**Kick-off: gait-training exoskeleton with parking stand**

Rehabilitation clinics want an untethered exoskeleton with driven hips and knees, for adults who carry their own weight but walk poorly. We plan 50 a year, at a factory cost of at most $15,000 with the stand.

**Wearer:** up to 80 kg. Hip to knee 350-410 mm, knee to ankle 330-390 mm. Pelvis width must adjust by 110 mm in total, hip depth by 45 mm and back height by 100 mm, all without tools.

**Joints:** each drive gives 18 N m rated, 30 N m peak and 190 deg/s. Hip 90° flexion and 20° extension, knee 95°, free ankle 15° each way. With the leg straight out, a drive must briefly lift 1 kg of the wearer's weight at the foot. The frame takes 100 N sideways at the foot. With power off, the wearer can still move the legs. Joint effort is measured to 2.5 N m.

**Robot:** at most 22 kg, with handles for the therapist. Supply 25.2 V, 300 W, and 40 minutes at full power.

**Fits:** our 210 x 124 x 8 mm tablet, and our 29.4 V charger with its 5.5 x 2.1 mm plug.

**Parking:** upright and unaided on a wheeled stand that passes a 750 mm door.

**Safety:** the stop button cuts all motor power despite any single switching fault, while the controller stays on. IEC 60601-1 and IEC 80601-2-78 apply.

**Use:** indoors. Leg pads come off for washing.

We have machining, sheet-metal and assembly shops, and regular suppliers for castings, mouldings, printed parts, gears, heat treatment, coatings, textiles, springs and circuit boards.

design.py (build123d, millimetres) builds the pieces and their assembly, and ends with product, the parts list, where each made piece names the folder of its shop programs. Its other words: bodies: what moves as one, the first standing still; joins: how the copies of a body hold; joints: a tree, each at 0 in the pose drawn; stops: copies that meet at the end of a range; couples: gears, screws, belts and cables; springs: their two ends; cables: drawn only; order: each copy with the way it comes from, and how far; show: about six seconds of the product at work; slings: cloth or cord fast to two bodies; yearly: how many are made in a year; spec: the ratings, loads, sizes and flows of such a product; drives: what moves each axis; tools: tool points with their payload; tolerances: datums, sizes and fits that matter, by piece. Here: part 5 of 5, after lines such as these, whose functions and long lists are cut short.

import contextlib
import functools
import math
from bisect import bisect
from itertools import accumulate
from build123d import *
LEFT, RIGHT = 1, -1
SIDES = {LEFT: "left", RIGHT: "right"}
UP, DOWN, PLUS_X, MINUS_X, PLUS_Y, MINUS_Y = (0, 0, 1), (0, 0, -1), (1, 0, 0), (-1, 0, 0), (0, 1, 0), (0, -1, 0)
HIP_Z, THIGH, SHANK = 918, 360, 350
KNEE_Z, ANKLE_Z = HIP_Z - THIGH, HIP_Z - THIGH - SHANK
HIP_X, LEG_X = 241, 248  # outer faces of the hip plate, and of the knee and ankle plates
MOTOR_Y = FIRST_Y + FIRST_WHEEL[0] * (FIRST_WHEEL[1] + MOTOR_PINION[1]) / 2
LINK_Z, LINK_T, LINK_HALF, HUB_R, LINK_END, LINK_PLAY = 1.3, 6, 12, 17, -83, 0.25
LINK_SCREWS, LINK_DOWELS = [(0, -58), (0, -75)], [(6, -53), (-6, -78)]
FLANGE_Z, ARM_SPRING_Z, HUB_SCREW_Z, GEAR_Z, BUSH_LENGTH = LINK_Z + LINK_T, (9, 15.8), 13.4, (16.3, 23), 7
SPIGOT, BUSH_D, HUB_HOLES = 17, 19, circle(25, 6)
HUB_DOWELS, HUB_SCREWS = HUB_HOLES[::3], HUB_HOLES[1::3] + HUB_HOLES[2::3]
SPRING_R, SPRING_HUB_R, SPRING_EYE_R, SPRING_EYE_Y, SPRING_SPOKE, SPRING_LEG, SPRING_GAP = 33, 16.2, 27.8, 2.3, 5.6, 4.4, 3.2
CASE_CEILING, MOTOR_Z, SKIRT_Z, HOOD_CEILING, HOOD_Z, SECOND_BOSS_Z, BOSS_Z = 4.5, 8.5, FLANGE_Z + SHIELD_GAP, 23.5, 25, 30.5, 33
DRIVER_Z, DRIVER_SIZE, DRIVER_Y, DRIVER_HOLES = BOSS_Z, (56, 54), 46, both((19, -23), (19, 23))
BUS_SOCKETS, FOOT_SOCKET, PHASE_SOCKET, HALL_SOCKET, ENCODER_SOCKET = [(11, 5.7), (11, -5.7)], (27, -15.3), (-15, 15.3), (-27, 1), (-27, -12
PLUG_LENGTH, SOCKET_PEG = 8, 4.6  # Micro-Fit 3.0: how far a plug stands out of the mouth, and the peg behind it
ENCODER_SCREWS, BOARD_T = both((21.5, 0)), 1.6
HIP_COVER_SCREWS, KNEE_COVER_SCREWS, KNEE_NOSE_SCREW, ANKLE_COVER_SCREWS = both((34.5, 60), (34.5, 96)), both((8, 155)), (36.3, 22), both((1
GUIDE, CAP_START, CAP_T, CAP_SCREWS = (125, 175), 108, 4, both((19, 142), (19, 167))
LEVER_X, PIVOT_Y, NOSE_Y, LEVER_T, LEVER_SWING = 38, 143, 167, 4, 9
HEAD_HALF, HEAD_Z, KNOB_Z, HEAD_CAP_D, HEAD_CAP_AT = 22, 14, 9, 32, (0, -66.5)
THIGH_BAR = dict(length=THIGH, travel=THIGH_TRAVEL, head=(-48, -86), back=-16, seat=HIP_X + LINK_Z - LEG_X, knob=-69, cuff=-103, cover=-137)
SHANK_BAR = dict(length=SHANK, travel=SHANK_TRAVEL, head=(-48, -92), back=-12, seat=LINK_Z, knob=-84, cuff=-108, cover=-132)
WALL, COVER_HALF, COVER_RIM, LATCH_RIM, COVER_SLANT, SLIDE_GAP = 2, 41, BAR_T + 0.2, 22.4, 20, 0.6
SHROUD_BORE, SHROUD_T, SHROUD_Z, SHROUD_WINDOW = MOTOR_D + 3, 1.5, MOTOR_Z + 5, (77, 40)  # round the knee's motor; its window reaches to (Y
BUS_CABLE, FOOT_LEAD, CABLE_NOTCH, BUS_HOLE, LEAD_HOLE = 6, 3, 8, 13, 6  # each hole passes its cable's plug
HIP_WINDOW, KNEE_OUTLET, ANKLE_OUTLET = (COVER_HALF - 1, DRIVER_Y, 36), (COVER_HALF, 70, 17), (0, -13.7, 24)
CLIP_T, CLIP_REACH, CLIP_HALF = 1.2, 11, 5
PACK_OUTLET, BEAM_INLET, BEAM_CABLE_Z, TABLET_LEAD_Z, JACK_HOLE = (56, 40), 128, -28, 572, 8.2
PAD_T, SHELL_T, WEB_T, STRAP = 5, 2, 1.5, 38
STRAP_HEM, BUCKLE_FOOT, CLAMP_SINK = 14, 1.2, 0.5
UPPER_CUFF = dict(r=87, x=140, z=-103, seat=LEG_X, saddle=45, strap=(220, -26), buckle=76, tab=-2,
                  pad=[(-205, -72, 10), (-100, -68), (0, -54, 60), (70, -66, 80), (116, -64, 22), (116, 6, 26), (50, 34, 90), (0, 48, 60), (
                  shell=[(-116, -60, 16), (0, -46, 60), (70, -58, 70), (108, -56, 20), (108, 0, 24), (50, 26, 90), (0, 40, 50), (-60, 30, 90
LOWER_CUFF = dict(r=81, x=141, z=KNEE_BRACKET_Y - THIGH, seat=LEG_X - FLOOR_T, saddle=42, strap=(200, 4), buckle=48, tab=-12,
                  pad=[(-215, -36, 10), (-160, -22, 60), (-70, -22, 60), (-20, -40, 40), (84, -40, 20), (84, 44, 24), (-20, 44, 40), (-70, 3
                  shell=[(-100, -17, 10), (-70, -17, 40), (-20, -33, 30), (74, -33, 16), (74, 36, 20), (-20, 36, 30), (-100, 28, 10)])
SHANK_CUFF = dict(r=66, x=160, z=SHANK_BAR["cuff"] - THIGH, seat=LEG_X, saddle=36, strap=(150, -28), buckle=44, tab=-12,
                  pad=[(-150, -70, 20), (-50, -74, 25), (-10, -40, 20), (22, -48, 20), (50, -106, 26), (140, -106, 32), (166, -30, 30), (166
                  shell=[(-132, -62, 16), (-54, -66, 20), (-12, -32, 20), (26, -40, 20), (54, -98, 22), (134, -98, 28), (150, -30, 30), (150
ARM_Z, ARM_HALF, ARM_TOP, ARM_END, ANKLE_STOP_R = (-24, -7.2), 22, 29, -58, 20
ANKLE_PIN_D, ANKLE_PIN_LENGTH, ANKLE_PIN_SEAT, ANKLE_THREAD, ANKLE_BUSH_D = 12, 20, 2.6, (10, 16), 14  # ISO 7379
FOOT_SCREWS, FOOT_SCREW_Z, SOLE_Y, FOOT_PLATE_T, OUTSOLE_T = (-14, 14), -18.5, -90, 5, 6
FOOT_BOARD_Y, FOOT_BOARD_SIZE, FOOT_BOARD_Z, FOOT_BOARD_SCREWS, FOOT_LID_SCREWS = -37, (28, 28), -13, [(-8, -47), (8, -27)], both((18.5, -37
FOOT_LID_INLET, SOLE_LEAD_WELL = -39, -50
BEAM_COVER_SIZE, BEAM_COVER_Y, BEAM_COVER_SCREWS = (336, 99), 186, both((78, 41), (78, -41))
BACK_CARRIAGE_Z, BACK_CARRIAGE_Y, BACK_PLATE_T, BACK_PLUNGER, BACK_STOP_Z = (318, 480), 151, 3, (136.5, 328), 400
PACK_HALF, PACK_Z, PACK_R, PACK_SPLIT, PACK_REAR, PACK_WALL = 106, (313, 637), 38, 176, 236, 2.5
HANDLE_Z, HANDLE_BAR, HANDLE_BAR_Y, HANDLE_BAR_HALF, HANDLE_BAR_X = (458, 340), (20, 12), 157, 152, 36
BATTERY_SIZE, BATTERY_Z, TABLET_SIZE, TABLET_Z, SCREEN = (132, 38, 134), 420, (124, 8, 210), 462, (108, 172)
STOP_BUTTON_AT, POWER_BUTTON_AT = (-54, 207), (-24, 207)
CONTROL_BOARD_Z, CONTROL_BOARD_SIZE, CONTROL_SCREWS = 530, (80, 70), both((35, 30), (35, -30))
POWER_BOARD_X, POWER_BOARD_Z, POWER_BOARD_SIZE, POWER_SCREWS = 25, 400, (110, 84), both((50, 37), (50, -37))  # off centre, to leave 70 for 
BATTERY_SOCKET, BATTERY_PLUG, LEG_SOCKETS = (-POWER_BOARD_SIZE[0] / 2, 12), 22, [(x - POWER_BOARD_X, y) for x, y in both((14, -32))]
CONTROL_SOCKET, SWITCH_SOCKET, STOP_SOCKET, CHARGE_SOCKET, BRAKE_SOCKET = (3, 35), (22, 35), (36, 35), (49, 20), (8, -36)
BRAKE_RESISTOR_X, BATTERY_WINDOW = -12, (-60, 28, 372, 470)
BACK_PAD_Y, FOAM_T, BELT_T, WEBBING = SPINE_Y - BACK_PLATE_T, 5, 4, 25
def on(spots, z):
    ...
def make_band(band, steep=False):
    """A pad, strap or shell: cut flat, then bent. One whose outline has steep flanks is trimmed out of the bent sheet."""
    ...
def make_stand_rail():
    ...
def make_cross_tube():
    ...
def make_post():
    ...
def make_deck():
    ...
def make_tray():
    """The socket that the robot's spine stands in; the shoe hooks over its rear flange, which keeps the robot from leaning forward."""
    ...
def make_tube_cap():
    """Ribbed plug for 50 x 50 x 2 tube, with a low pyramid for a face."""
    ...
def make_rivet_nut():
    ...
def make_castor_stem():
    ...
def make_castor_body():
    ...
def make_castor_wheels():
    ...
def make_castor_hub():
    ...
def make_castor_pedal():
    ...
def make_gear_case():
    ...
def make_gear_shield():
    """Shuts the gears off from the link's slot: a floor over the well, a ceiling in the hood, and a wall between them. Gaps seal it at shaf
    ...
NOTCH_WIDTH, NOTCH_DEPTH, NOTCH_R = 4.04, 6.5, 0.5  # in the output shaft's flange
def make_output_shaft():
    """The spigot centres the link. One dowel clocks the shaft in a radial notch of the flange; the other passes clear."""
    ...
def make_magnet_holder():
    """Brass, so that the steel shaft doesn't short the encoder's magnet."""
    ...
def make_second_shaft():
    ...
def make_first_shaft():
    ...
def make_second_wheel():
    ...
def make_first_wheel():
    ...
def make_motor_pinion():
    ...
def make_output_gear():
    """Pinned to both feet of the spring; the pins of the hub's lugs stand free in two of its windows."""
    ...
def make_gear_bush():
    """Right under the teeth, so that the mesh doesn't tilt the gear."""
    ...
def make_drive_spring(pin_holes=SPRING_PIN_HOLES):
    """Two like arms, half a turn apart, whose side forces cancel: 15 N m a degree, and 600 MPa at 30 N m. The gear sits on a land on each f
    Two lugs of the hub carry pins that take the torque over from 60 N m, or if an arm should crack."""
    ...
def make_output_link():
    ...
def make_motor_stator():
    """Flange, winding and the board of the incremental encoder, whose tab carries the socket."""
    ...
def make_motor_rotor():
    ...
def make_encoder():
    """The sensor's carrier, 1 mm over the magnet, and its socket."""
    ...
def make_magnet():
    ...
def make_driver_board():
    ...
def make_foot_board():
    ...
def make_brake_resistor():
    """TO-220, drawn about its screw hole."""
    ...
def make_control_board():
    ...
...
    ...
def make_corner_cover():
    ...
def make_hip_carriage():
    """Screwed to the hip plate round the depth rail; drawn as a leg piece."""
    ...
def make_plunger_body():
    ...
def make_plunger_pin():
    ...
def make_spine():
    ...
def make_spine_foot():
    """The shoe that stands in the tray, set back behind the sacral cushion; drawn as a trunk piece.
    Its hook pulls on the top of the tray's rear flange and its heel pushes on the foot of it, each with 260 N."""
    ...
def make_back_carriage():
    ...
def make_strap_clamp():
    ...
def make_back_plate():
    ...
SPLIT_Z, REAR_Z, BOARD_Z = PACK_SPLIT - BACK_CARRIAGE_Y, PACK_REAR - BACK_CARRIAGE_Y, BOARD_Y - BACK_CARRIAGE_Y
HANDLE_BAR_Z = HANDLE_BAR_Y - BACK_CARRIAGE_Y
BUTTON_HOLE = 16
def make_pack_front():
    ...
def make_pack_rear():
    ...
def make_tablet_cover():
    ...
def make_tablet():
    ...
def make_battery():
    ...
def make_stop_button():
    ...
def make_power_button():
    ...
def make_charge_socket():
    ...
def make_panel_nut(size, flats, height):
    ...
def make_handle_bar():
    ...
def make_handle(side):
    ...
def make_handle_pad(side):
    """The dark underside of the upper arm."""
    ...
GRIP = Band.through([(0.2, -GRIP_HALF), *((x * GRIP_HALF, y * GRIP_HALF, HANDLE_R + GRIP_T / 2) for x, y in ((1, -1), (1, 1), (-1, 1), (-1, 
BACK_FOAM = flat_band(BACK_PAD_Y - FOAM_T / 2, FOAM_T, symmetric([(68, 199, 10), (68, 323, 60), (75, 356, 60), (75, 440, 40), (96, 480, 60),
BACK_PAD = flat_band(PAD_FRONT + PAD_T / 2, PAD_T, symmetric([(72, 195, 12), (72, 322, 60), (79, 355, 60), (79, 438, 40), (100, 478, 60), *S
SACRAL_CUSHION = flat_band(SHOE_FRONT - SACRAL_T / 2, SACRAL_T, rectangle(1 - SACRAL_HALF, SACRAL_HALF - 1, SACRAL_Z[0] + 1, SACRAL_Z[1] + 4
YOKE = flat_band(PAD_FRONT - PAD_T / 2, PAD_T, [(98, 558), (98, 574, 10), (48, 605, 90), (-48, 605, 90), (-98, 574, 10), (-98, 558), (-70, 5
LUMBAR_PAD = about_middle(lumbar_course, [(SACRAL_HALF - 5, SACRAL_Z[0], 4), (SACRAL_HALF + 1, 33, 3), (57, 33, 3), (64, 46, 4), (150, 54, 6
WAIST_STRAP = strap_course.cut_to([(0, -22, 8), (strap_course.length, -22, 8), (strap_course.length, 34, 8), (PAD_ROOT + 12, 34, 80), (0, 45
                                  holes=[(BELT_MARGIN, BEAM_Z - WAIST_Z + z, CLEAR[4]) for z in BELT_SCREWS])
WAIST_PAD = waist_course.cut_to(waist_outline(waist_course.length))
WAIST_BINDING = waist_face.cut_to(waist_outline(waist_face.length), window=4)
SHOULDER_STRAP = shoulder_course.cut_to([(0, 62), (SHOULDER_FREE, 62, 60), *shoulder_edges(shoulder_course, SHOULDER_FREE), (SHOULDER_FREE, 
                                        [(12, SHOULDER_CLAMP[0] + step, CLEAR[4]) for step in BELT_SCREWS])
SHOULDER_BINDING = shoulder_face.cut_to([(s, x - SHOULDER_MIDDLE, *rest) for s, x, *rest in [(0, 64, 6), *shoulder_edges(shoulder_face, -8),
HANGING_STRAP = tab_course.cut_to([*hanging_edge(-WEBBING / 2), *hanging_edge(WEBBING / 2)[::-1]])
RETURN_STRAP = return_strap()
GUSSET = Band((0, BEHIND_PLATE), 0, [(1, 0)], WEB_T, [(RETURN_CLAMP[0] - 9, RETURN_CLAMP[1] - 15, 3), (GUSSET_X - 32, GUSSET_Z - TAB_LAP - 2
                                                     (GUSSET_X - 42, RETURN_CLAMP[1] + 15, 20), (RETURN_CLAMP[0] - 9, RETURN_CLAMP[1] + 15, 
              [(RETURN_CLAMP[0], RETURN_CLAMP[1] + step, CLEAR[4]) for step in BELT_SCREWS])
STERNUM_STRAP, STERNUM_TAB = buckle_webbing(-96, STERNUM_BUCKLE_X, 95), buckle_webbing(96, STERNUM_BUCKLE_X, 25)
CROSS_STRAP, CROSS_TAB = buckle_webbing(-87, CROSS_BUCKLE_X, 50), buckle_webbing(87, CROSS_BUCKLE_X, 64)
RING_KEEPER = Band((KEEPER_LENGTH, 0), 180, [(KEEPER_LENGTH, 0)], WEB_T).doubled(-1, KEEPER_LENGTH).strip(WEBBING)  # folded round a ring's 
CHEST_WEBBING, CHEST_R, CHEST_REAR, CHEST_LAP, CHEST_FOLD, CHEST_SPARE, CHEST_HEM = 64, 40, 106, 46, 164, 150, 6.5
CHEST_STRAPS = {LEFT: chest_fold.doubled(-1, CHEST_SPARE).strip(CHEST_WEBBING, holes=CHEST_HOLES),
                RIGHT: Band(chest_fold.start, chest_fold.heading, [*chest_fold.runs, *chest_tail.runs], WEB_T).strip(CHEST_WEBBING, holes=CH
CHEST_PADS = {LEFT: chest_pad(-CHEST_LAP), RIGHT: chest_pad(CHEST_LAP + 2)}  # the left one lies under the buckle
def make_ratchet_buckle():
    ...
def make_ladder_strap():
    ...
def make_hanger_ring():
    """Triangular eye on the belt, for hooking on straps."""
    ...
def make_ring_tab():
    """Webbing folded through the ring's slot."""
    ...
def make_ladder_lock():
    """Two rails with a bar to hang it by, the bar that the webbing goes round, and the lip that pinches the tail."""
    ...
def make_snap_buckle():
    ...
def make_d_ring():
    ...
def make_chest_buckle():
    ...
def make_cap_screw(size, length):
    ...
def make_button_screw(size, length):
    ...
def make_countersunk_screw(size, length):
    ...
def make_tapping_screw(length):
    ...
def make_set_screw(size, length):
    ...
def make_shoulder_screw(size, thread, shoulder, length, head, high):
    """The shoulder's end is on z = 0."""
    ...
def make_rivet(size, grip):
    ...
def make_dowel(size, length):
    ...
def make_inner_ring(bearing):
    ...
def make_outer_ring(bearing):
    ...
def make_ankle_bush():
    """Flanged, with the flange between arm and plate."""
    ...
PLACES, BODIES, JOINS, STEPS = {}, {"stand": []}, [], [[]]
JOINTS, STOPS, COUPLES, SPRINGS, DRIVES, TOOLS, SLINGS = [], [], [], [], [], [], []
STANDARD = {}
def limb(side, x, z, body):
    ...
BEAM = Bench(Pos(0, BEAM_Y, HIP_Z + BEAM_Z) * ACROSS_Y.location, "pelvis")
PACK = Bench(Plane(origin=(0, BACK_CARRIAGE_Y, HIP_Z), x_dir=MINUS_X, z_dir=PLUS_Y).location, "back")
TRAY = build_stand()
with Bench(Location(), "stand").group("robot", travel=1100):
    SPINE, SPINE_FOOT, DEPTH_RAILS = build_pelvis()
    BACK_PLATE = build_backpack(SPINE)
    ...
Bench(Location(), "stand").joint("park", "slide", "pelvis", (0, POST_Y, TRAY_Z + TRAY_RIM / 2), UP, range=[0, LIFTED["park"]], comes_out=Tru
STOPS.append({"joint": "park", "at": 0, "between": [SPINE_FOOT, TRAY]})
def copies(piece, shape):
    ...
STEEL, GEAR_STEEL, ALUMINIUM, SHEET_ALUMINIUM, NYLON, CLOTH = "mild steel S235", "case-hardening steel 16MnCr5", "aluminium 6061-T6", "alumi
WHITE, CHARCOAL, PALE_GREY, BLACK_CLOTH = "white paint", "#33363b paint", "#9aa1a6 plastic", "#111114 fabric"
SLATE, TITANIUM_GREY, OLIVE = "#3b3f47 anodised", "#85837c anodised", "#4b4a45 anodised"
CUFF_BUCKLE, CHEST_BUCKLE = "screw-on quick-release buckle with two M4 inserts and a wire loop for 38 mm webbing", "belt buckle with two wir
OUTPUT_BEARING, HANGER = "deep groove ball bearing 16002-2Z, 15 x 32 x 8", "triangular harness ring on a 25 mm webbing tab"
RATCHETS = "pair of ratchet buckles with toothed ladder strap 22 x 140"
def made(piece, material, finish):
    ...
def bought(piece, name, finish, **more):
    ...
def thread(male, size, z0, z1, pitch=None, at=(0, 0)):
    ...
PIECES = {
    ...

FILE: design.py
    **made("Guide cap", ALUMINIUM, TITANIUM_GREY),
    **made("Cuff bracket", ALUMINIUM, TITANIUM_GREY),
    **made("Ankle arm", ALUMINIUM, OLIVE),
    **made("Latch lever", STEEL, "blackened steel"),
    **made("Latch button left", NYLON, "#85837c paint"),
    **made("Latch button right", NYLON, "#85837c paint"),
    **made("Latch spring", "spring steel", "zinc steel"),
    **bought("Latch pivot", "low-head shoulder screw 4 x 4.4, M3", "stainless steel", material="stainless steel", grams=1, threads=[thread(True, 3, 0, 0.2 - CAP_T)]),
    **bought("Ankle pin", "shoulder screw ISO 7379 12 x 20, M10, hardened and ground", "blackened steel", material="steel", grams=42, threads=[thread(True, ANKLE_THREAD[0], 0, -ANKLE_THREAD[1])]),
    **bought("Ankle bush", "flanged PTFE-lined steel bush 12 x 14 x 17", "steel", material="steel", grams=6),
    **bought("Bus grommet", "slit strain-relief grommet for a 13 hole and 6 mm cable", "black rubber", material="rubber", grams=1),
    **bought("Lead grommet", "slit strain-relief grommet for a 6 hole and 3 mm cable", "black rubber", material="rubber", grams=0.3),
    **bought("Hip grommet", "slit oval strain-relief grommet for a 19 x 13 hole and two 6 mm cables", "black rubber", material="rubber", grams=1.5),
    **bought("Bus clip", "P-clip for 6 mm cable, M5", "black plastic", material="PA6", grams=0.7),
    **bought("Lead clip", "P-clip for 3 mm cable, M5", "black plastic", material="PA6", grams=0.5),
    **bought("Wing knob", "wing knob 28 with M5 x 11 stud", "#3b3f46 plastic", material="PA6", grams=5, threads=[thread(True, 5, 0, -11)]),
    **made("Hip cover left", NYLON, WHITE),
    **made("Hip cover right", NYLON, WHITE),
    **made("Knee cover left", NYLON, WHITE),
    **made("Knee cover right", NYLON, WHITE),
    **made("Thigh cover left", NYLON, WHITE),
    **made("Thigh cover right", NYLON, WHITE),
    **made("Shank cover left", NYLON, WHITE),
    **made("Shank cover right", NYLON, WHITE),
    **made("Ankle cover left", NYLON, WHITE),
    **made("Ankle cover right", NYLON, WHITE),
    **made("Hip panel", NYLON, "#4a5058 paint"),
    **made("Knee panel", NYLON, "#4a5058 paint"),
    **made("Upper cuff saddle", ALUMINIUM, "#33363b anodised"),
    **made("Upper cuff band", ALUMINIUM, "#33363b anodised"),
    **made("Upper cuff shell left", "ABS", "#232326 plastic"),
    **made("Upper cuff shell right", "ABS", "#232326 plastic"),
    **made("Upper cuff binding left", CLOTH, "#38393d fabric"),
    **made("Upper cuff binding right", CLOTH, "#38393d fabric"),
    **made("Upper cuff pad left", CLOTH, BLACK_CLOTH),
    **made("Upper cuff pad right", CLOTH, BLACK_CLOTH),
    **made("Upper cuff strap", CLOTH, BLACK_CLOTH),
    **made("Lower cuff saddle", ALUMINIUM, "#33363b anodised"),
    **made("Lower cuff band", ALUMINIUM, "#33363b anodised"),
    **made("Lower cuff shell left", "ABS", "#232326 plastic"),
    **made("Lower cuff shell right", "ABS", "#232326 plastic"),
    **made("Lower cuff binding left", CLOTH, "#38393d fabric"),
    **made("Lower cuff binding right", CLOTH, "#38393d fabric"),
    **made("Lower cuff pad left", CLOTH, BLACK_CLOTH),
    **made("Lower cuff pad right", CLOTH, BLACK_CLOTH),
    **made("Lower cuff strap", CLOTH, BLACK_CLOTH),
    **made("Shank cuff saddle", ALUMINIUM, "#33363b anodised"),
    **made("Shank cuff band", ALUMINIUM, "#33363b anodised"),
    **made("Shank cuff shell left", "ABS", "#232326 plastic"),
    **made("Shank cuff shell right", "ABS", "#232326 plastic"),
    **made("Shank cuff binding left", CLOTH, "#38393d fabric"),
    **made("Shank cuff binding right", CLOTH, "#38393d fabric"),
    **made("Shank cuff pad left", CLOTH, BLACK_CLOTH),
    **made("Shank cuff pad right", CLOTH, BLACK_CLOTH),
    **made("Shank cuff strap", CLOTH, BLACK_CLOTH),
    **made("Strap hem", CLOTH, BLACK_CLOTH),
    **made("Pull tab", CLOTH, "#e0201c fabric"),
    **made("Foot tab", CLOTH, "#e0201c fabric"),
    **made("Knee pad", CLOTH, BLACK_CLOTH),
    **made("Heel cup", CLOTH, BLACK_CLOTH),
    **made("Instep wing left", CLOTH, BLACK_CLOTH),
    **made("Instep wing right", CLOTH, BLACK_CLOTH),
    **made("Instep strap", CLOTH, BLACK_CLOTH),
    **made("Yoke", CLOTH, BLACK_CLOTH),
    **made("Chest pad left", CLOTH, BLACK_CLOTH),
    **made("Chest pad right", CLOTH, BLACK_CLOTH),
    **made("Chest strap left", CLOTH, BLACK_CLOTH),
    **made("Chest strap right", CLOTH, BLACK_CLOTH),
    **made("Sternum strap", CLOTH, BLACK_CLOTH),
    **made("Sternum tab", CLOTH, BLACK_CLOTH),
    **made("Cross strap", CLOTH, BLACK_CLOTH),
    **made("Cross tab", CLOTH, BLACK_CLOTH),
    **made("Ring keeper", CLOTH, BLACK_CLOTH),
    **made("Back foam", "foam", "#111114 foam"),
    **made("Sacral cushion", "foam", "#111114 foam"),
    **made("Instep flap", CLOTH, "#222326 fabric"),
    **made("Strap tip", "rubber", "#3d4046 rubber"),
    **made("Back pad", CLOTH, "#1d1e24 fabric"),
    **made("Lumbar pad", CLOTH, "#1d1e24 fabric"),
    **made("Waist strap left", CLOTH, "#303337 fabric"),
    **made("Waist strap right", CLOTH, "#303337 fabric"),
    **made("Waist pad left", CLOTH, "#303337 fabric"),
    **made("Waist pad right", CLOTH, "#303337 fabric"),
    **made("Waist binding left", CLOTH, "#222326 fabric"),
    **made("Waist binding right", CLOTH, "#222326 fabric"),
    **made("Shoulder strap left", CLOTH, "#26282d fabric"),
    **made("Shoulder strap right", CLOTH, "#26282d fabric"),
    **made("Shoulder binding left", CLOTH, "#1d1e24 fabric"),
    **made("Shoulder binding right", CLOTH, "#1d1e24 fabric"),
    **made("Hanging strap left", CLOTH, BLACK_CLOTH),
    **made("Hanging strap right", CLOTH, BLACK_CLOTH),
    **made("Return strap", CLOTH, BLACK_CLOTH),
    **made("Strap gusset", CLOTH, BLACK_CLOTH),
    **made("Outsole", "rubber", "black rubber"),
    **made("Insole", "rubber", "black rubber"),
    **bought("Sole sensor", "force-sensing foil with heel and midfoot fields 36 x 40 and a three-way tail", "black plastic", grams=1),
    **bought("Cuff buckle", CUFF_BUCKLE, "black plastic", grams=12, threads=[thread(False, 4, -BUCKLE_FOOT, BUCKLE_THREAD - BUCKLE_FOOT, at=spot) for spot in BUCKLE_SCREWS]),
    **bought("Cuff loop", CUFF_BUCKLE, "chrome", grams=4),
    **bought("Chest loop", CHEST_BUCKLE, "chrome", grams=6),
    **bought("Ratchet buckle", RATCHETS, "black plastic", grams=22),
    **bought("Ladder strap", RATCHETS, "#26282d plastic", grams=7),
    **bought("Ring tab", HANGER, BLACK_CLOTH, material=CLOTH, grams=2),
    **bought("Hanger ring", HANGER, "chrome", grams=8),
    **bought("Ladder lock", "ladder lock for 25 mm webbing", "black plastic", grams=3),
    **bought("Strap slider", "wire slider for 25 mm webbing", "#3a3a3d paint", material="steel", grams=4),
    **bought("D-ring", "D-ring for 25 mm webbing", "chrome", material="steel", grams=3),
    **bought("Snap buckle", "centre-release buckle for 25 mm webbing", "black plastic", grams=9),
    **bought("Chest buckle", CHEST_BUCKLE, "#30343a plastic", grams=35),
    **STANDARD,
    **bought("Dowel pin 6x20", "dowel pin ISO 8734 6 x 20 m6, C1, hardened and ground", "stainless steel", material="stainless steel 420", grams=4.4),  # the stops of hips, knees and ankles
}

# The dowels between spring, link and bar carry the drive's torque, so their holes are round and their places close
SPRING_POSITION, LINK_POSITION, BAR_POSITION = 0.01, 0.02, 0.03  # diameters of the zones
NOTCH_PLACE = 0.012  # of each flank, either way
NOTCH_FLANKS = [(HUB_DOWELS[0][0], side * NOTCH_WIDTH / 2, (FLANGE_Z + ARM_SPRING_Z[0]) / 2) for side in SIDES]


def close_holes(face, holes, size, position):
    """Holes that are finished in one set-up. Datums: the face that seats, and the first two holes."""
    return {"general": "ISO 2768-mK", "datums": [face, *holes[:2]], "features": [{"at": at, "size": size, "position": position} for at in holes]}


TOLERANCES = {
    "Output link": close_holes((0, LINK_END / 2, LINK_T), on([(0, 0), *HUB_DOWELS, *LINK_DOWELS], LINK_T / 2), "H7", LINK_POSITION),
    "Drive spring": close_holes((0, SPRING_HUB_R - 2, ARM_SPRING_Z[0]), on(HUB_DOWELS, sum(ARM_SPRING_Z) / 2), "H6", SPRING_POSITION),
    **{name: close_holes((LINK_HALF / 2, HEAD_CAP_AT[1], bar["seat"]), on(LINK_DOWELS, (bar["seat"] + bar["back"]) / 2), "H7", BAR_POSITION) for name, bar in (("Thigh bar", THIGH_BAR), ("Shank bar", SHANK_BAR))},
    "Output shaft": {"general": "ISO 2768-mK", "datums": [(0, HUB_R - 2, FLANGE_Z), (SPIGOT / 2, 0, LINK_Z), NOTCH_FLANKS[0]], "features": [{"at": at, "place": NOTCH_PLACE} for at in NOTCH_FLANKS]},
}

# Electrics
# Rails: battery 25.2 V, 25 A -> power board, fuse 15 A -> two relays in series, 16 A -> motor rail 25.2 V; the drivers limit what each leg draws to 7 A.
#   Behind a second fuse of 3 A, the power switch feeds the 5 V, 2 A converter (control board, tablet) and the stop button's two contacts, one for each relay's coil.
#   Each coil also needs its own train of pulses from the controller, so it drops within 50 ms if the controller hangs, finds a fault, or misses a driver on the bus.
#   The resistor that charges the motor rail is switched with the second coil. So either relay alone cuts all four drives, while the computer stays on.
#   The controller measures the rail and the link between the relays, and tries each relay alone at every start: it won't run with a welded contact.
#   The charger (29.4 V, 2 A) feeds the same fuse from its socket, through a diode.
#   What the motors feed back and the battery won't take goes to the brake resistor, 3 A by its own lead, which a chopper switches on at 30.5 V.
# Each motor, 3.2 A rated and 6.4 A peak: the three-phase bridge on its driver board, which measures each phase's current, by its phase lead. The drives have no brakes, and there is no fan.
#   A bridge is held off until its processor releases it, and reports its faults through that processor.
# Hall sensors and incremental encoder of each motor, and each joint's absolute encoder: 5 V and 3.3 V inputs of that driver board, by their own leads.
#   The two encoders' difference is the spring's twist, 15 N m a degree.
# Each leg's bus cable (2 x AWG 18 and a CAN pair) runs from the power board to a socket of the hip's driver; a second runs from the socket beside it to the knee's.
#   The plugs are passed through the hip cover's window and mated while the cover is lifted; its grommet goes in last.
# Each sole's heel and midfoot fields: the two amplifiers on its foot board, whose lead (3.3 V, ground, two signals) goes to analogue inputs of the knee's driver.
#   The plate ends behind the ball of the foot, so they time heel strike and heel-off; toe-off is timed from the other heel's strike and the joint angles.
# Inertial sensor: on the control board, which takes 5 V and CAN from the power board, talks to the tablet by Bluetooth and charges it by a USB lead.
CABLES = []


def cable(diameter, *stations):
    """Through stations of (bench, point, way)."""
    CABLES.append({"d": diameter, "finish": "black rubber", "through": [[bench.body, bench.point(*point), bench.way(Vector(way).normalized())] for bench, point, way in stations]})


def over_socket(socket, height=9):
    return Vector(POWER_BOARD_X + socket[0], POWER_BOARD_Z + socket[1], BOARD_Z + BOARD_T + height)


def wire_backpack():
    power, battery = POWER_BOARD_Z, over_socket(BATTERY_SOCKET, 4.1)
    cable(5, (PACK, (0, BATTERY_Z + 33, 43), MINUS_Y), (PACK, (0, power + 10, 38), MINUS_Y), (PACK, (-30, power - 20, 36), MINUS_X), (PACK, (-78, power - 8, 26), (-0.3, 1, -0.4)),
          (PACK, battery - (BATTERY_PLUG, 0, 0), PLUS_X), (PACK, battery, PLUS_X))
    cable(2, (PACK, (BRAKE_RESISTOR_X + 13, HANDLE_Z[1], HANDLE_BAR_Z + HANDLE_BAR[1] + 1.6), PLUS_X), (PACK, (22, HANDLE_Z[1] + 4, 24), (1, 0.6, 0.3)), (PACK, over_socket(BRAKE_SOCKET), (0.2, 0.5, -1)))
    cable(4, (PACK, over_socket(CONTROL_SOCKET), (0, 1, 2)), (PACK, (14, HANDLE_Z[0] + 16, 33), (-1, 1, 0)), (PACK, (-19, CONTROL_BOARD_Z - 27, BOARD_Z + BOARD_T + 9), (0, 1, -2)))
    cable(3, (PACK, (0, CONTROL_BOARD_Z + 31, BOARD_Z + BOARD_T + 5), UP), (PACK, (0, TABLET_LEAD_Z - 2, REAR_Z - 10), UP), (PACK, (0, TABLET_LEAD_Z - 3.4, REAR_Z + 4), UP))
    cable(3, (PACK, (0, PACK_Z[0] + 13, PACK_OUTLET[1]), PLUS_Y), (PACK, (44, power - 20, 37), (1, 1, 0)), (PACK, over_socket(CHARGE_SOCKET), (1, 2, -2)))
    for (x, y), socket in ((STOP_BUTTON_AT, over_socket(STOP_SOCKET)), (POWER_BUTTON_AT, over_socket(SWITCH_SOCKET))):
        cable(3, (PACK, (-x, PACK_Z[1] - 30, y - BACK_CARRIAGE_Y), MINUS_Y), (PACK, (socket.X, HANDLE_Z[0] + 30, 35), MINUS_Y), (PACK, socket, (0, -1, -2)))


def sided(side, bench, *stations):
    """Stations of (point, way) as drawn for the left side."""
    return [(bench, (side * x, y, z), (side * way[0], *way[1:])) for (x, y, z), way in stations]


def behind_plug(side, socket, length, height):
    """Where a lead leaves its plug on a driver board, as drawn for the left side."""
    return Vector(socket[0] + math.copysign(length, socket[0]), DRIVER_Y + side * socket[1], DRIVER_Z + BOARD_T + height)


def wire_drive(b, side):
    """The motor's leads go under the driver, away from the rotor, and come up round its front edge."""
    tab, under, edge = MOTOR_Y - 27.5, (HOOD_Z + DRIVER_Z) / 2, -DRIVER_SIZE[0] / 2
    phase, hall, encoder = behind_plug(side, PHASE_SOCKET, PLUG_LENGTH, 2.3), behind_plug(side, HALL_SOCKET, 2, 1.5), behind_plug(side, ENCODER_SOCKET, 2, 1.5)
    cable(3, *sided(side, b, ((-6, tab, MOTOR_Z + 10), (0, -0.3, 1)), ((-12, 56, under), (-1, -1, 0)), ((edge + 2, DRIVER_Y - side, under), (-1, 0, 0)),
                    ((edge - 7, DRIVER_Y + 7 * side, DRIVER_Z), (0, side, 0.5)), (phase, PLUS_X)))
    cable(2, *sided(side, b, ((6, tab, MOTOR_Z + 10), (0, -0.3, 1)), ((-4, 61, under), (-1, -0.2, 0)), ((edge, 59, under), MINUS_X), ((edge - 7.5, 53, DRIVER_Z), (0, -1, 0.5)), (hall, PLUS_X)))
    cable(2, *sided(side, b, ((0, 7, BOSS_Z + BOARD_T + 2), PLUS_Y), ((-16, 15, 37), MINUS_X), ((edge - 7, encoder.Y - 8, 35), PLUS_Y), (encoder, PLUS_X)))


def wire_leg(side):
    word = SIDES[side]
    hip, thigh, knee, shank = limb(side, HIP_X, HIP_Z, f"{word} hip housing"), limb(side, LEG_X, HIP_Z, f"{word} thigh"), limb(side, LEG_X, KNEE_Z, f"{word} knee housing"), limb(side, LEG_X, KNEE_Z, f"{word} shank")
    ankle, foot = (limb(side, LEG_X, ANKLE_Z, f"{word} {body}") for body in ("ankle housing", "foot"))
    (outlet, level), half = PACK_OUTLET, BEAM_COVER_SIZE[0] / 2
    lower, upper = sorted((behind_plug(side, socket, PLUG_LENGTH, 3.7) for socket in BUS_SOCKETS), key=lambda spot: spot.Y)
    foot_plug = behind_plug(side, FOOT_SOCKET, 2, 1.5)
    bus_in, bus_out = (Vector(HIP_WINDOW) + (0, way * BUS_CABLE / 2, 0) for way in (1, -1))
    bus_clip = Vector(HEAD_HALF + CLIP_T + BUS_CABLE / 2, THIGH_BAR["knob"] - CLIP_REACH, KNOB_Z)
    lead_clip = Vector(HEAD_HALF + CLIP_T + FOOT_LEAD / 2, SHANK_BAR["knob"] + CLIP_REACH, KNOB_Z)
    beside_shroud = (-SHROUD_BORE / 2 - SHROUD_T - BUS_CABLE / 2 - 2, MOTOR_Y, 44)
    straight = lambda middle, way, reach: [(Vector(middle) + Vector(way) * end, way) for end in (-reach, reach)]
    wire_drive(hip, side)
    wire_drive(knee, side)
    cable(BUS_CABLE,
          *sided(side, PACK, (over_socket(LEG_SOCKETS[1]), (0, -1, 2)), *straight((-outlet, PACK_Z[0], level), MINUS_Y, 4), ((-outlet - 24, PACK_Z[0] - 62, level + 36), (-1, -2, 0))),
          *sided(side, BEAM, ((BEAM_INLET, BEAM_COVER_SIZE[1] / 2, BEAM_CABLE_Z), MINUS_Y), ((half, 0, BEAM_CABLE_Z), PLUS_X), ((half + 84, -48, BEAM_CABLE_Z + 4), (0, -1, 0.3))),
          *sided(side, hip, (bus_in + (50, -4, -4), MINUS_X), *straight(bus_in, MINUS_X, 4), (upper, MINUS_X)))
    # The loop behind the hip lets it flex fully; the bight over the knee's driver gives what the thigh is lengthened.
    cable(BUS_CABLE,
          *sided(side, hip, (lower, PLUS_X), *straight(bus_out, PLUS_X, 4)),
          *sided(side, thigh, ((120, -32, -36), (0, -1, -0.4)), (bus_clip + (24, 0, -27), (-1, 0, 0.2)), *straight(bus_clip, UP, CLIP_HALF), ((10, -108, 42), (-0.5, -1, 0.2)), ((0, THIGH_BAR["cover"], 44), (-0.2, -1, 0))),
          *sided(side, knee, ((-23, KNEE_COVER_SCREWS[0][1], 44), (-0.2, -1, 0)), (beside_shroud, MINUS_Y), ((-27, 30, 49), (0.05, -1, 0)), ((2, -12, 43), PLUS_X),
                 ((32, 30, 45), (0.1, 1, -0.2)), (upper, (-1, 0.4, -0.2))))
    cable(FOOT_LEAD,
          *sided(side, knee, (foot_plug, PLUS_X), ((35.5, DRIVER_Y - 6 * side, 30), (0, side, -0.7)), ((30, 58, 21), (0, 1, -0.4)), *straight(KNEE_OUTLET, PLUS_X, 4)),
          *sided(side, shank, ((72, 0, -4), MINUS_Y), (lead_clip + (16, 2, -18), (-1, -0.3, 0)), *straight(lead_clip, UP, CLIP_HALF), ((0, SHANK_BAR["cover"], 40), (-0.6, -1, 0)), ((-24, -166, 44), MINUS_Y)),
          *sided(side, ankle, ((24, 136, 44), MINUS_Y), ((-18, 100, 44), MINUS_Y), ((0, ANKLE_COVER_SCREWS[0][1], 36), (0.2, -1, -0.2)), *straight(ANKLE_OUTLET, MINUS_Y, 4)),
          *sided(side, foot, ((0, FOOT_LID_INLET, 8), DOWN), ((0, FOOT_LID_INLET, ARM_Z[1]), DOWN), ((0, FOOT_BOARD_Y + 4.5, FOOT_BOARD_Z + BOARD_T + 1.8), PLUS_Y)))
    cable(1.2, *sided(side, foot, ((5 * side, FOOT_BOARD_Y - 10, FOOT_BOARD_Z + BOARD_T + 1.5), MINUS_Y), ((0, SOLE_LEAD_WELL - 2, FOOT_BOARD_Z), DOWN), ((0, SOLE_LEAD_WELL - 4.5, FOOT_SCREW_Z), MINUS_Y), ((0, SOLE_Y + 0.5, FOOT_SCREW_Z), MINUS_Y)))


wire_backpack()
for leg in SIDES:
    wire_leg(leg)


def stride(swing, stance, hip, knee, ankle, behind):
    return {f"{swing} hip": hip, f"{swing} knee": knee, f"{swing} ankle": ankle, f"{stance} hip": behind, f"{stance} knee": 4, f"{stance} ankle": -behind / 2}


STAND_STILL = {f"{word} {joint}": 0 for word in SIDES.values() for joint in ("hip", "knee", "ankle")}
GAIT = [{"move": stride(swing, stance, *pose), "seconds": 0.8} for swing, stance in (("left", "right"), ("right", "left")) for pose in ((38, 60, 10, 0), (28, 8, 12, -3))]


if __name__ == "__main__":
    assembly = Compound(children=[
        *copies("Stand rail", make_stand_rail()),  # Stand rail
        *copies("Cross tube", make_cross_tube()),  # Cross tube
        *copies("Post", make_post()),  # Post
        *copies("Deck", make_deck()),  # Deck
        *copies("Tray", make_tray()),  # Tray
        *copies("Tube cap", make_tube_cap()),  # Tube cap
        *copies("Rivet nut", make_rivet_nut()),  # Rivet nut
        *copies("Castor stem", make_castor_stem()),  # Castor stem
        *copies("Castor body", make_castor_body()),  # Castor body
        *copies("Castor pedal", make_castor_pedal()),  # Castor pedal
        *copies("Castor wheels", make_castor_wheels()),  # Castor wheels
        *copies("Castor hub", make_castor_hub()),  # Castor hub
        *copies("Beam", make_beam()),  # Beam
        *copies("Rack bar", make_rack_bar()),  # Rack bar
        *copies("Depth rail", make_depth_rail()),  # Depth rail
        *copies("Hip carriage", make_hip_carriage()),  # Hip carriage
        *copies("Spine", make_spine()),  # Spine
        *copies("Back carriage", make_back_carriage()),  # Back carriage
        *copies("Handle bar", make_handle_bar()),  # Handle bar
        *copies("Hip plate", make_hip_plate()),  # Hip plate
        *copies("Knee plate", make_knee_plate()),  # Knee plate
        *copies("Ankle plate", make_ankle_plate()),  # Ankle plate
        *copies("Foot block", make_foot_block()),  # Foot block
        *copies("Beam lid", make_beam_lid()),  # Beam lid
        *copies("Back plate", make_back_plate()),  # Back plate
        *copies("Foot plate", make_foot_plate()),  # Foot plate
        *copies("Width pinion", make_width_pinion()),  # Width pinion
        *copies("Belt clamp", make_belt_clamp()),  # Belt clamp
        *copies("Strap clamp", make_strap_clamp()),  # Strap clamp
        *copies("Beam cover", make_beam_cover()),  # Beam cover
        *copies("Corner cover", make_corner_cover()),  # Corner cover
        *copies("Pack rear", make_pack_rear()),  # Pack rear
        *copies("Tablet cover", make_tablet_cover()),  # Tablet cover
        *copies("Pack front", make_pack_front()),  # Pack front
        *copies("Spine foot", make_spine_foot()),  # Spine foot
        *copies("Foot board lid", make_foot_lid()),  # Foot board lid
        *copies("Handle left", make_handle(LEFT)),  # Handle left
        *copies("Handle right", make_handle(RIGHT)),  # Handle right
        *copies("Handle pad left", make_handle_pad(LEFT)),  # Handle pad left
        *copies("Handle pad right", make_handle_pad(RIGHT)),  # Handle pad right
        *copies("Grip", make_band(GRIP)),  # Grip
        *copies("Width knob", make_width_knob()),  # Width knob
        *copies("Plunger body", make_plunger_body()),  # Plunger body
        *copies("Plunger pin", make_plunger_pin()),  # Plunger pin
        *copies("Battery", make_battery()),  # Battery
        *copies("Tablet", make_tablet()),  # Tablet
        *copies("Stop button", make_stop_button()),  # Stop button
        *copies("Power button", make_power_button()),  # Power button
        *copies("Button nut", make_panel_nut(BUTTON_HOLE, 19, 3)),  # Button nut
        *copies("Charge socket", make_charge_socket()),  # Charge socket
        *copies("Socket nut", make_panel_nut(8, 13, 4)),  # Socket nut
        *copies("Brake resistor", make_brake_resistor()),  # Brake resistor
        *copies("Control board", make_control_board()),  # Control board
        *copies("Power board", make_power_board()),  # Power board
        *copies("Driver board", make_driver_board()),  # Driver board
        *copies("Foot board", make_foot_board()),  # Foot board
        *copies("Gear case", make_gear_case()),  # Gear case
        *copies("Output shaft", make_output_shaft()),  # Output shaft
        *copies("Output gear", make_output_gear()),  # Output gear
        *copies("Second shaft", make_second_shaft()),  # Second shaft
        *copies("First shaft", make_first_shaft()),  # First shaft
        *copies("Second wheel", make_second_wheel()),  # Second wheel
        *copies("First wheel", make_first_wheel()),  # First wheel
        *copies("Motor pinion", make_motor_pinion()),  # Motor pinion
        *copies("Drive spring", make_drive_spring()),  # Drive spring
        *copies("Gear shield", make_gear_shield()),  # Gear shield
        *copies("Magnet holder", make_magnet_holder()),  # Magnet holder
        *copies("Output link", make_output_link()),  # Output link
        *copies("Gear bush", make_gear_bush()),  # Gear bush
        *copies("Motor stator", make_motor_stator()),  # Motor stator
        *copies("Motor rotor", make_motor_rotor()),  # Motor rotor
        *copies("Joint encoder", make_encoder()),  # Joint encoder
        *copies("Encoder magnet", make_magnet()),  # Encoder magnet
        *copies("Bearing 16002 outer ring", make_outer_ring("16002")),  # Bearing 16002 outer ring
        *copies("Bearing 16002 inner ring", make_inner_ring("16002")),  # Bearing 16002 inner ring
        *copies("Bearing 626 outer ring", make_outer_ring("626")),  # Bearing 626 outer ring
        *copies("Bearing 626 inner ring", make_inner_ring("626")),  # Bearing 626 inner ring
        *copies("Bearing 684 outer ring", make_outer_ring("684")),  # Bearing 684 outer ring
        *copies("Bearing 684 inner ring", make_inner_ring("684")),  # Bearing 684 inner ring
        *copies("Bearing 683 outer ring", make_outer_ring("683")),  # Bearing 683 outer ring
        *copies("Bearing 683 inner ring", make_inner_ring("683")),  # Bearing 683 inner ring
        *copies("Thigh bar", make_thigh_bar()),  # Thigh bar
        *copies("Shank bar", make_shank_bar()),  # Shank bar
        *copies("Wear strip", make_wear_strip()),  # Wear strip

        *copies("Head cap", make_head_cap()),  # Head cap
        *copies("Sole stiffener", make_sole_stiffener()),  # Sole stiffener
        *copies("Bracket plate", make_bracket_plate()),  # Bracket plate
        *copies("Guide cap", make_guide_cap()),  # Guide cap
        *copies("Cuff bracket", make_cuff_bracket()),  # Cuff bracket
        *copies("Ankle arm", make_ankle_arm()),  # Ankle arm
        *copies("Latch lever", make_latch_lever()),  # Latch lever
        *copies("Latch button left", make_latch_button(LEFT)),  # Latch button left
        *copies("Latch button right", make_latch_button(RIGHT)),  # Latch button right
        *copies("Latch spring", make_latch_spring()),  # Latch spring
        *copies("Latch pivot", make_shoulder_screw(3, CAP_T - 0.2, 4, LEVER_T + 0.4, 7, 1.5)),  # Latch pivot
        *copies("Ankle pin", make_shoulder_screw(*ANKLE_THREAD, ANKLE_PIN_D, ANKLE_PIN_LENGTH, 18, 9)),  # Ankle pin
        *copies("Ankle bush", make_ankle_bush()),  # Ankle bush
        *copies("Bus grommet", make_grommet(BUS_CABLE, BUS_HOLE, PACK_WALL)),  # Bus grommet
        *copies("Lead grommet", make_grommet(FOOT_LEAD, LEAD_HOLE, WALL)),  # Lead grommet
        *copies("Hip grommet", make_hip_grommet()),  # Hip grommet
        *copies("Bus clip", make_cable_clip(BUS_CABLE)),  # Bus clip
        *copies("Lead clip", make_cable_clip(FOOT_LEAD)),  # Lead clip
        *copies("Wing knob", make_wing_knob()),  # Wing knob
        *copies("Hip cover left", make_hip_cover(LEFT)),  # Hip cover left
        *copies("Hip cover right", make_hip_cover(RIGHT)),  # Hip cover right
        *copies("Knee cover left", make_knee_cover(LEFT)),  # Knee cover left
        *copies("Knee cover right", make_knee_cover(RIGHT)),  # Knee cover right
        *copies("Thigh cover left", make_thigh_cover(LEFT)),  # Thigh cover left
        *copies("Thigh cover right", make_thigh_cover(RIGHT)),  # Thigh cover right
        *copies("Shank cover left", make_shank_cover(LEFT)),  # Shank cover left
        *copies("Shank cover right", make_shank_cover(RIGHT)),  # Shank cover right
        *copies("Ankle cover left", make_ankle_cover(LEFT)),  # Ankle cover left
        *copies("Ankle cover right", make_ankle_cover(RIGHT)),  # Ankle cover right
        *copies("Hip panel", make_hip_panel()),  # Hip panel
        *copies("Knee panel", make_knee_panel()),  # Knee panel
        *copies("Upper cuff saddle", make_saddle(UPPER_CUFF)),  # Upper cuff saddle
        *copies("Upper cuff band", make_band(cuff_layers(UPPER_CUFF, LEFT)["band"])),  # Upper cuff band
        *copies("Upper cuff shell left", make_band(cuff_layers(UPPER_CUFF, LEFT)["shell"])),  # Upper cuff shell left
        *copies("Upper cuff shell right", make_band(cuff_layers(UPPER_CUFF, RIGHT)["shell"])),  # Upper cuff shell right
        *copies("Upper cuff binding left", make_band(cuff_layers(UPPER_CUFF, LEFT)["binding"])),  # Upper cuff binding left
        *copies("Upper cuff binding right", make_band(cuff_layers(UPPER_CUFF, RIGHT)["binding"])),  # Upper cuff binding right
        *copies("Upper cuff pad left", make_band(cuff_layers(UPPER_CUFF, LEFT)["pad"])),  # Upper cuff pad left
        *copies("Upper cuff pad right", make_band(cuff_layers(UPPER_CUFF, RIGHT)["pad"])),  # Upper cuff pad right
        *copies("Upper cuff strap", make_band(cuff_layers(UPPER_CUFF, LEFT)["strap"])),  # Upper cuff strap
        *copies("Lower cuff saddle", make_saddle(LOWER_CUFF)),  # Lower cuff saddle
        *copies("Lower cuff band", make_band(cuff_layers(LOWER_CUFF, LEFT)["band"])),  # Lower cuff band
        *copies("Lower cuff shell left", make_band(cuff_layers(LOWER_CUFF, LEFT)["shell"])),  # Lower cuff shell left
        *copies("Lower cuff shell right", make_band(cuff_layers(LOWER_CUFF, RIGHT)["shell"])),  # Lower cuff shell right
        *copies("Lower cuff binding left", make_band(cuff_layers(LOWER_CUFF, LEFT)["binding"])),  # Lower cuff binding left
        *copies("Lower cuff binding right", make_band(cuff_layers(LOWER_CUFF, RIGHT)["binding"])),  # Lower cuff binding right
        *copies("Lower cuff pad left", make_band(cuff_layers(LOWER_CUFF, LEFT)["pad"])),  # Lower cuff pad left
        *copies("Lower cuff pad right", make_band(cuff_layers(LOWER_CUFF, RIGHT)["pad"])),  # Lower cuff pad right
        *copies("Lower cuff strap", make_band(cuff_layers(LOWER_CUFF, LEFT)["strap"])),  # Lower cuff strap
        *copies("Shank cuff saddle", make_saddle(SHANK_CUFF)),  # Shank cuff saddle
        *copies("Shank cuff band", make_band(cuff_layers(SHANK_CUFF, LEFT)["band"], steep=True)),  # Shank cuff band
        *copies("Shank cuff shell left", make_band(cuff_layers(SHANK_CUFF, LEFT)["shell"])),  # Shank cuff shell left
        *copies("Shank cuff shell right", make_band(cuff_layers(SHANK_CUFF, RIGHT)["shell"])),  # Shank cuff shell right
        *copies("Shank cuff binding left", make_band(cuff_layers(SHANK_CUFF, LEFT)["binding"])),  # Shank cuff binding left
        *copies("Shank cuff binding right", make_band(cuff_layers(SHANK_CUFF, RIGHT)["binding"])),  # Shank cuff binding right
        *copies("Shank cuff pad left", make_band(cuff_layers(SHANK_CUFF, LEFT)["pad"])),  # Shank cuff pad left
        *copies("Shank cuff pad right", make_band(cuff_layers(SHANK_CUFF, RIGHT)["pad"])),  # Shank cuff pad right
        *copies("Shank cuff strap", make_band(cuff_layers(SHANK_CUFF, LEFT)["strap"])),  # Shank cuff strap
        *copies("Strap hem", make_band(HEM)),  # Strap hem
        *copies("Pull tab", make_band(PULL_TAB)),  # Pull tab
        *copies("Foot tab", make_band(FOOT_TAB)),  # Foot tab
        *copies("Knee pad", make_band(KNEE_PAD)),  # Knee pad
        *copies("Heel cup", make_band(HEEL_CUP)),  # Heel cup
        *copies("Instep wing left", make_band(INSTEP_WING.handed(LEFT), steep=True)),  # Instep wing left
        *copies("Instep wing right", make_band(INSTEP_WING.handed(RIGHT), steep=True)),  # Instep wing right
        *copies("Instep strap", make_band(INSTEP_STRAP)),  # Instep strap
        *copies("Yoke", make_band(YOKE)),  # Yoke
        *copies("Chest pad left", make_band(CHEST_PADS[LEFT])),  # Chest pad left
        *copies("Chest pad right", make_band(CHEST_PADS[RIGHT])),  # Chest pad right
        *copies("Chest strap left", make_band(CHEST_STRAPS[LEFT])),  # Chest strap left
        *copies("Chest strap right", make_band(CHEST_STRAPS[RIGHT])),  # Chest strap right
        *copies("Sternum strap", make_band(STERNUM_STRAP)),  # Sternum strap
        *copies("Sternum tab", make_band(STERNUM_TAB)),  # Sternum tab
        *copies("Cross strap", make_band(CROSS_STRAP)),  # Cross strap
        *copies("Cross tab", make_band(CROSS_TAB)),  # Cross tab
        *copies("Ring keeper", make_band(RING_KEEPER)),  # Ring keeper
        *copies("Back foam", make_band(BACK_FOAM)),  # Back foam
        *copies("Sacral cushion", make_band(SACRAL_CUSHION)),  # Sacral cushion
        *copies("Instep flap", make_band(INSTEP_FLAP)),  # Instep flap
        *copies("Strap tip", make_band(STRAP_TIP)),  # Strap tip
        *copies("Back pad", make_band(BACK_PAD)),  # Back pad
        *copies("Lumbar pad", make_band(LUMBAR_PAD)),  # Lumbar pad
        *copies("Waist strap left", make_band(WAIST_STRAP.handed(LEFT))),  # Waist strap left
        *copies("Waist strap right", make_band(WAIST_STRAP.handed(RIGHT))),  # Waist strap right
        *copies("Waist pad left", make_band(WAIST_PAD.handed(LEFT))),  # Waist pad left
        *copies("Waist pad right", make_band(WAIST_PAD.handed(RIGHT))),  # Waist pad right
        *copies("Waist binding left", make_band(WAIST_BINDING.handed(LEFT))),  # Waist binding left
        *copies("Waist binding right", make_band(WAIST_BINDING.handed(RIGHT))),  # Waist binding right
        *copies("Shoulder strap left", make_band(SHOULDER_STRAP.handed(LEFT))),  # Shoulder strap left
        *copies("Shoulder strap right", make_band(SHOULDER_STRAP.handed(RIGHT))),  # Shoulder strap right
        *copies("Shoulder binding left", make_band(SHOULDER_BINDING.handed(LEFT))),  # Shoulder binding left
        *copies("Shoulder binding right", make_band(SHOULDER_BINDING.handed(RIGHT))),  # Shoulder binding right
        *copies("Hanging strap left", make_band(HANGING_STRAP.handed(LEFT))),  # Hanging strap left
        *copies("Hanging strap right", make_band(HANGING_STRAP.handed(RIGHT))),  # Hanging strap right
        *copies("Return strap", make_band(RETURN_STRAP)),  # Return strap
        *copies("Strap gusset", make_band(GUSSET)),  # Strap gusset
        *copies("Outsole", make_outsole()),  # Outsole
        *copies("Insole", make_insole()),  # Insole
        *copies("Sole sensor", make_sole_sensor()),  # Sole sensor
        *copies("Cuff buckle", make_cuff_buckle()),  # Cuff buckle
        *copies("Cuff loop", make_strap_loop(STRAP)),  # Cuff loop
        *copies("Chest loop", make_strap_loop(CHEST_WEBBING)),  # Chest loop
        *copies("Ratchet buckle", make_ratchet_buckle()),  # Ratchet buckle
        *copies("Ladder strap", make_ladder_strap()),  # Ladder strap
        *copies("Ring tab", make_ring_tab()),  # Ring tab
        *copies("Hanger ring", make_hanger_ring()),  # Hanger ring
        *copies("Ladder lock", make_ladder_lock()),  # Ladder lock
        *copies("Strap slider", make_strap_loop(WEBBING)),  # Strap slider
        *copies("D-ring", make_d_ring()),  # D-ring
        *copies("Snap buckle", make_snap_buckle()),  # Snap buckle
        *copies("Chest buckle", make_chest_buckle()),  # Chest buckle
        *copies("Countersunk screw M3x8", make_countersunk_screw(3, 8)),  # Countersunk screw M3x8
        *copies("Countersunk screw M3x10", make_countersunk_screw(3, 10)),  # Countersunk screw M3x10
        *copies("Countersunk screw M5x30", make_countersunk_screw(5, 30)),  # Countersunk screw M5x30
        *copies("Countersunk screw M5x50", make_countersunk_screw(5, 50)),  # Countersunk screw M5x50
        *copies("Dowel pin 3x6", make_dowel(3, 6)),  # Dowel pin 3x6
        *copies("Dowel pin 3x16", make_dowel(3, 16)),  # Dowel pin 3x16
        *copies("Dowel pin 4x10", make_dowel(4, 10)),  # Dowel pin 4x10
        *copies("Dowel pin 4x14", make_dowel(4, 14)),  # Dowel pin 4x14
        *copies("Dowel pin 4x20", make_dowel(4, 20)),  # Dowel pin 4x20
        *copies("Dowel pin 5x10", make_dowel(5, 10)),  # Dowel pin 5x10
        *copies("Dowel pin 5x24", make_dowel(5, 24)),  # Dowel pin 5x24
        *copies("Dowel pin 6x20", make_dowel(6, 20)),  # Dowel pin 6x20
        *copies("Set screw M6x30", make_set_screw(6, 30)),  # Set screw M6x30
        *copies("Cap screw M4x14", make_cap_screw(4, 14)),  # Cap screw M4x14
        *copies("Cap screw M4x16", make_cap_screw(4, 16)),  # Cap screw M4x16
        *copies("Cap screw M4x25", make_cap_screw(4, 25)),  # Cap screw M4x25
        *copies("Cap screw M5x16", make_cap_screw(5, 16)),  # Cap screw M5x16
        *copies("Cap screw M6x20", make_cap_screw(6, 20)),  # Cap screw M6x20
        *copies("Cap screw M6x25", make_cap_screw(6, 25)),  # Cap screw M6x25
        *copies("Button screw M2.5x6", make_button_screw(2.5, 6)),  # Button screw M2.5x6
        *copies("Button screw M2.5x10", make_button_screw(2.5, 10)),  # Button screw M2.5x10
        *copies("Button screw M3x4", make_button_screw(3, 4)),  # Button screw M3x4
        *copies("Button screw M3x6", make_button_screw(3, 6)),  # Button screw M3x6
        *copies("Button screw M3x10", make_button_screw(3, 10)),  # Button screw M3x10
        *copies("Button screw M4x12", make_button_screw(4, 12)),  # Button screw M4x12
        *copies("Button screw M4x25", make_button_screw(4, 25)),  # Button screw M4x25
        *copies("Button screw M5x10", make_button_screw(5, 10)),  # Button screw M5x10
        *copies("Button screw M5x12", make_button_screw(5, 12)),  # Button screw M5x12
        *copies("Button screw M5x20", make_button_screw(5, 20)),  # Button screw M5x20
        *copies("Rivet 4x10", make_rivet(4, 10)),  # Rivet 4x10
        *copies("Tapping screw 2.9x9.5", make_tapping_screw(9.5)),  # Tapping screw 2.9x9.5
        *copies("Tapping screw 2.9x16", make_tapping_screw(16)),  # Tapping screw 2.9x16
        *copies("Tapping screw 2.9x19", make_tapping_screw(19)),  # Tapping screw 2.9x19
    ])

product = {
    "name": "Angel Legs M20-B gait-training exoskeleton on its stand",
    "yearly": 50,
    "pieces": PIECES,
    "bodies": BODIES,
    "joins": JOINS,
    "joints": JOINTS,
    "stops": STOPS,
    "couples": COUPLES,
    "springs": SPRINGS,
    "slings": SLINGS,
    "drives": DRIVES,
    "tools": TOOLS,
    "cables": CABLES,
    "order": STEPS[0],
    "tolerances": TOLERANCES,
    "show": [{"move": {"park": 70}, "seconds": 0.8}, *GAIT, {"move": STAND_STILL, "seconds": 0.8}, {"move": {"park": 0}, "seconds": 0.8}],
    "spec": {"grams": 20000 + 12700, "volts": 25.2, "watts": 300,  # the robot's mass, and an estimate for the stand
             "loads": [{"joint": drive["joint"], "newton_metres": drive["peak"]} for drive in DRIVES[:2]]},
}
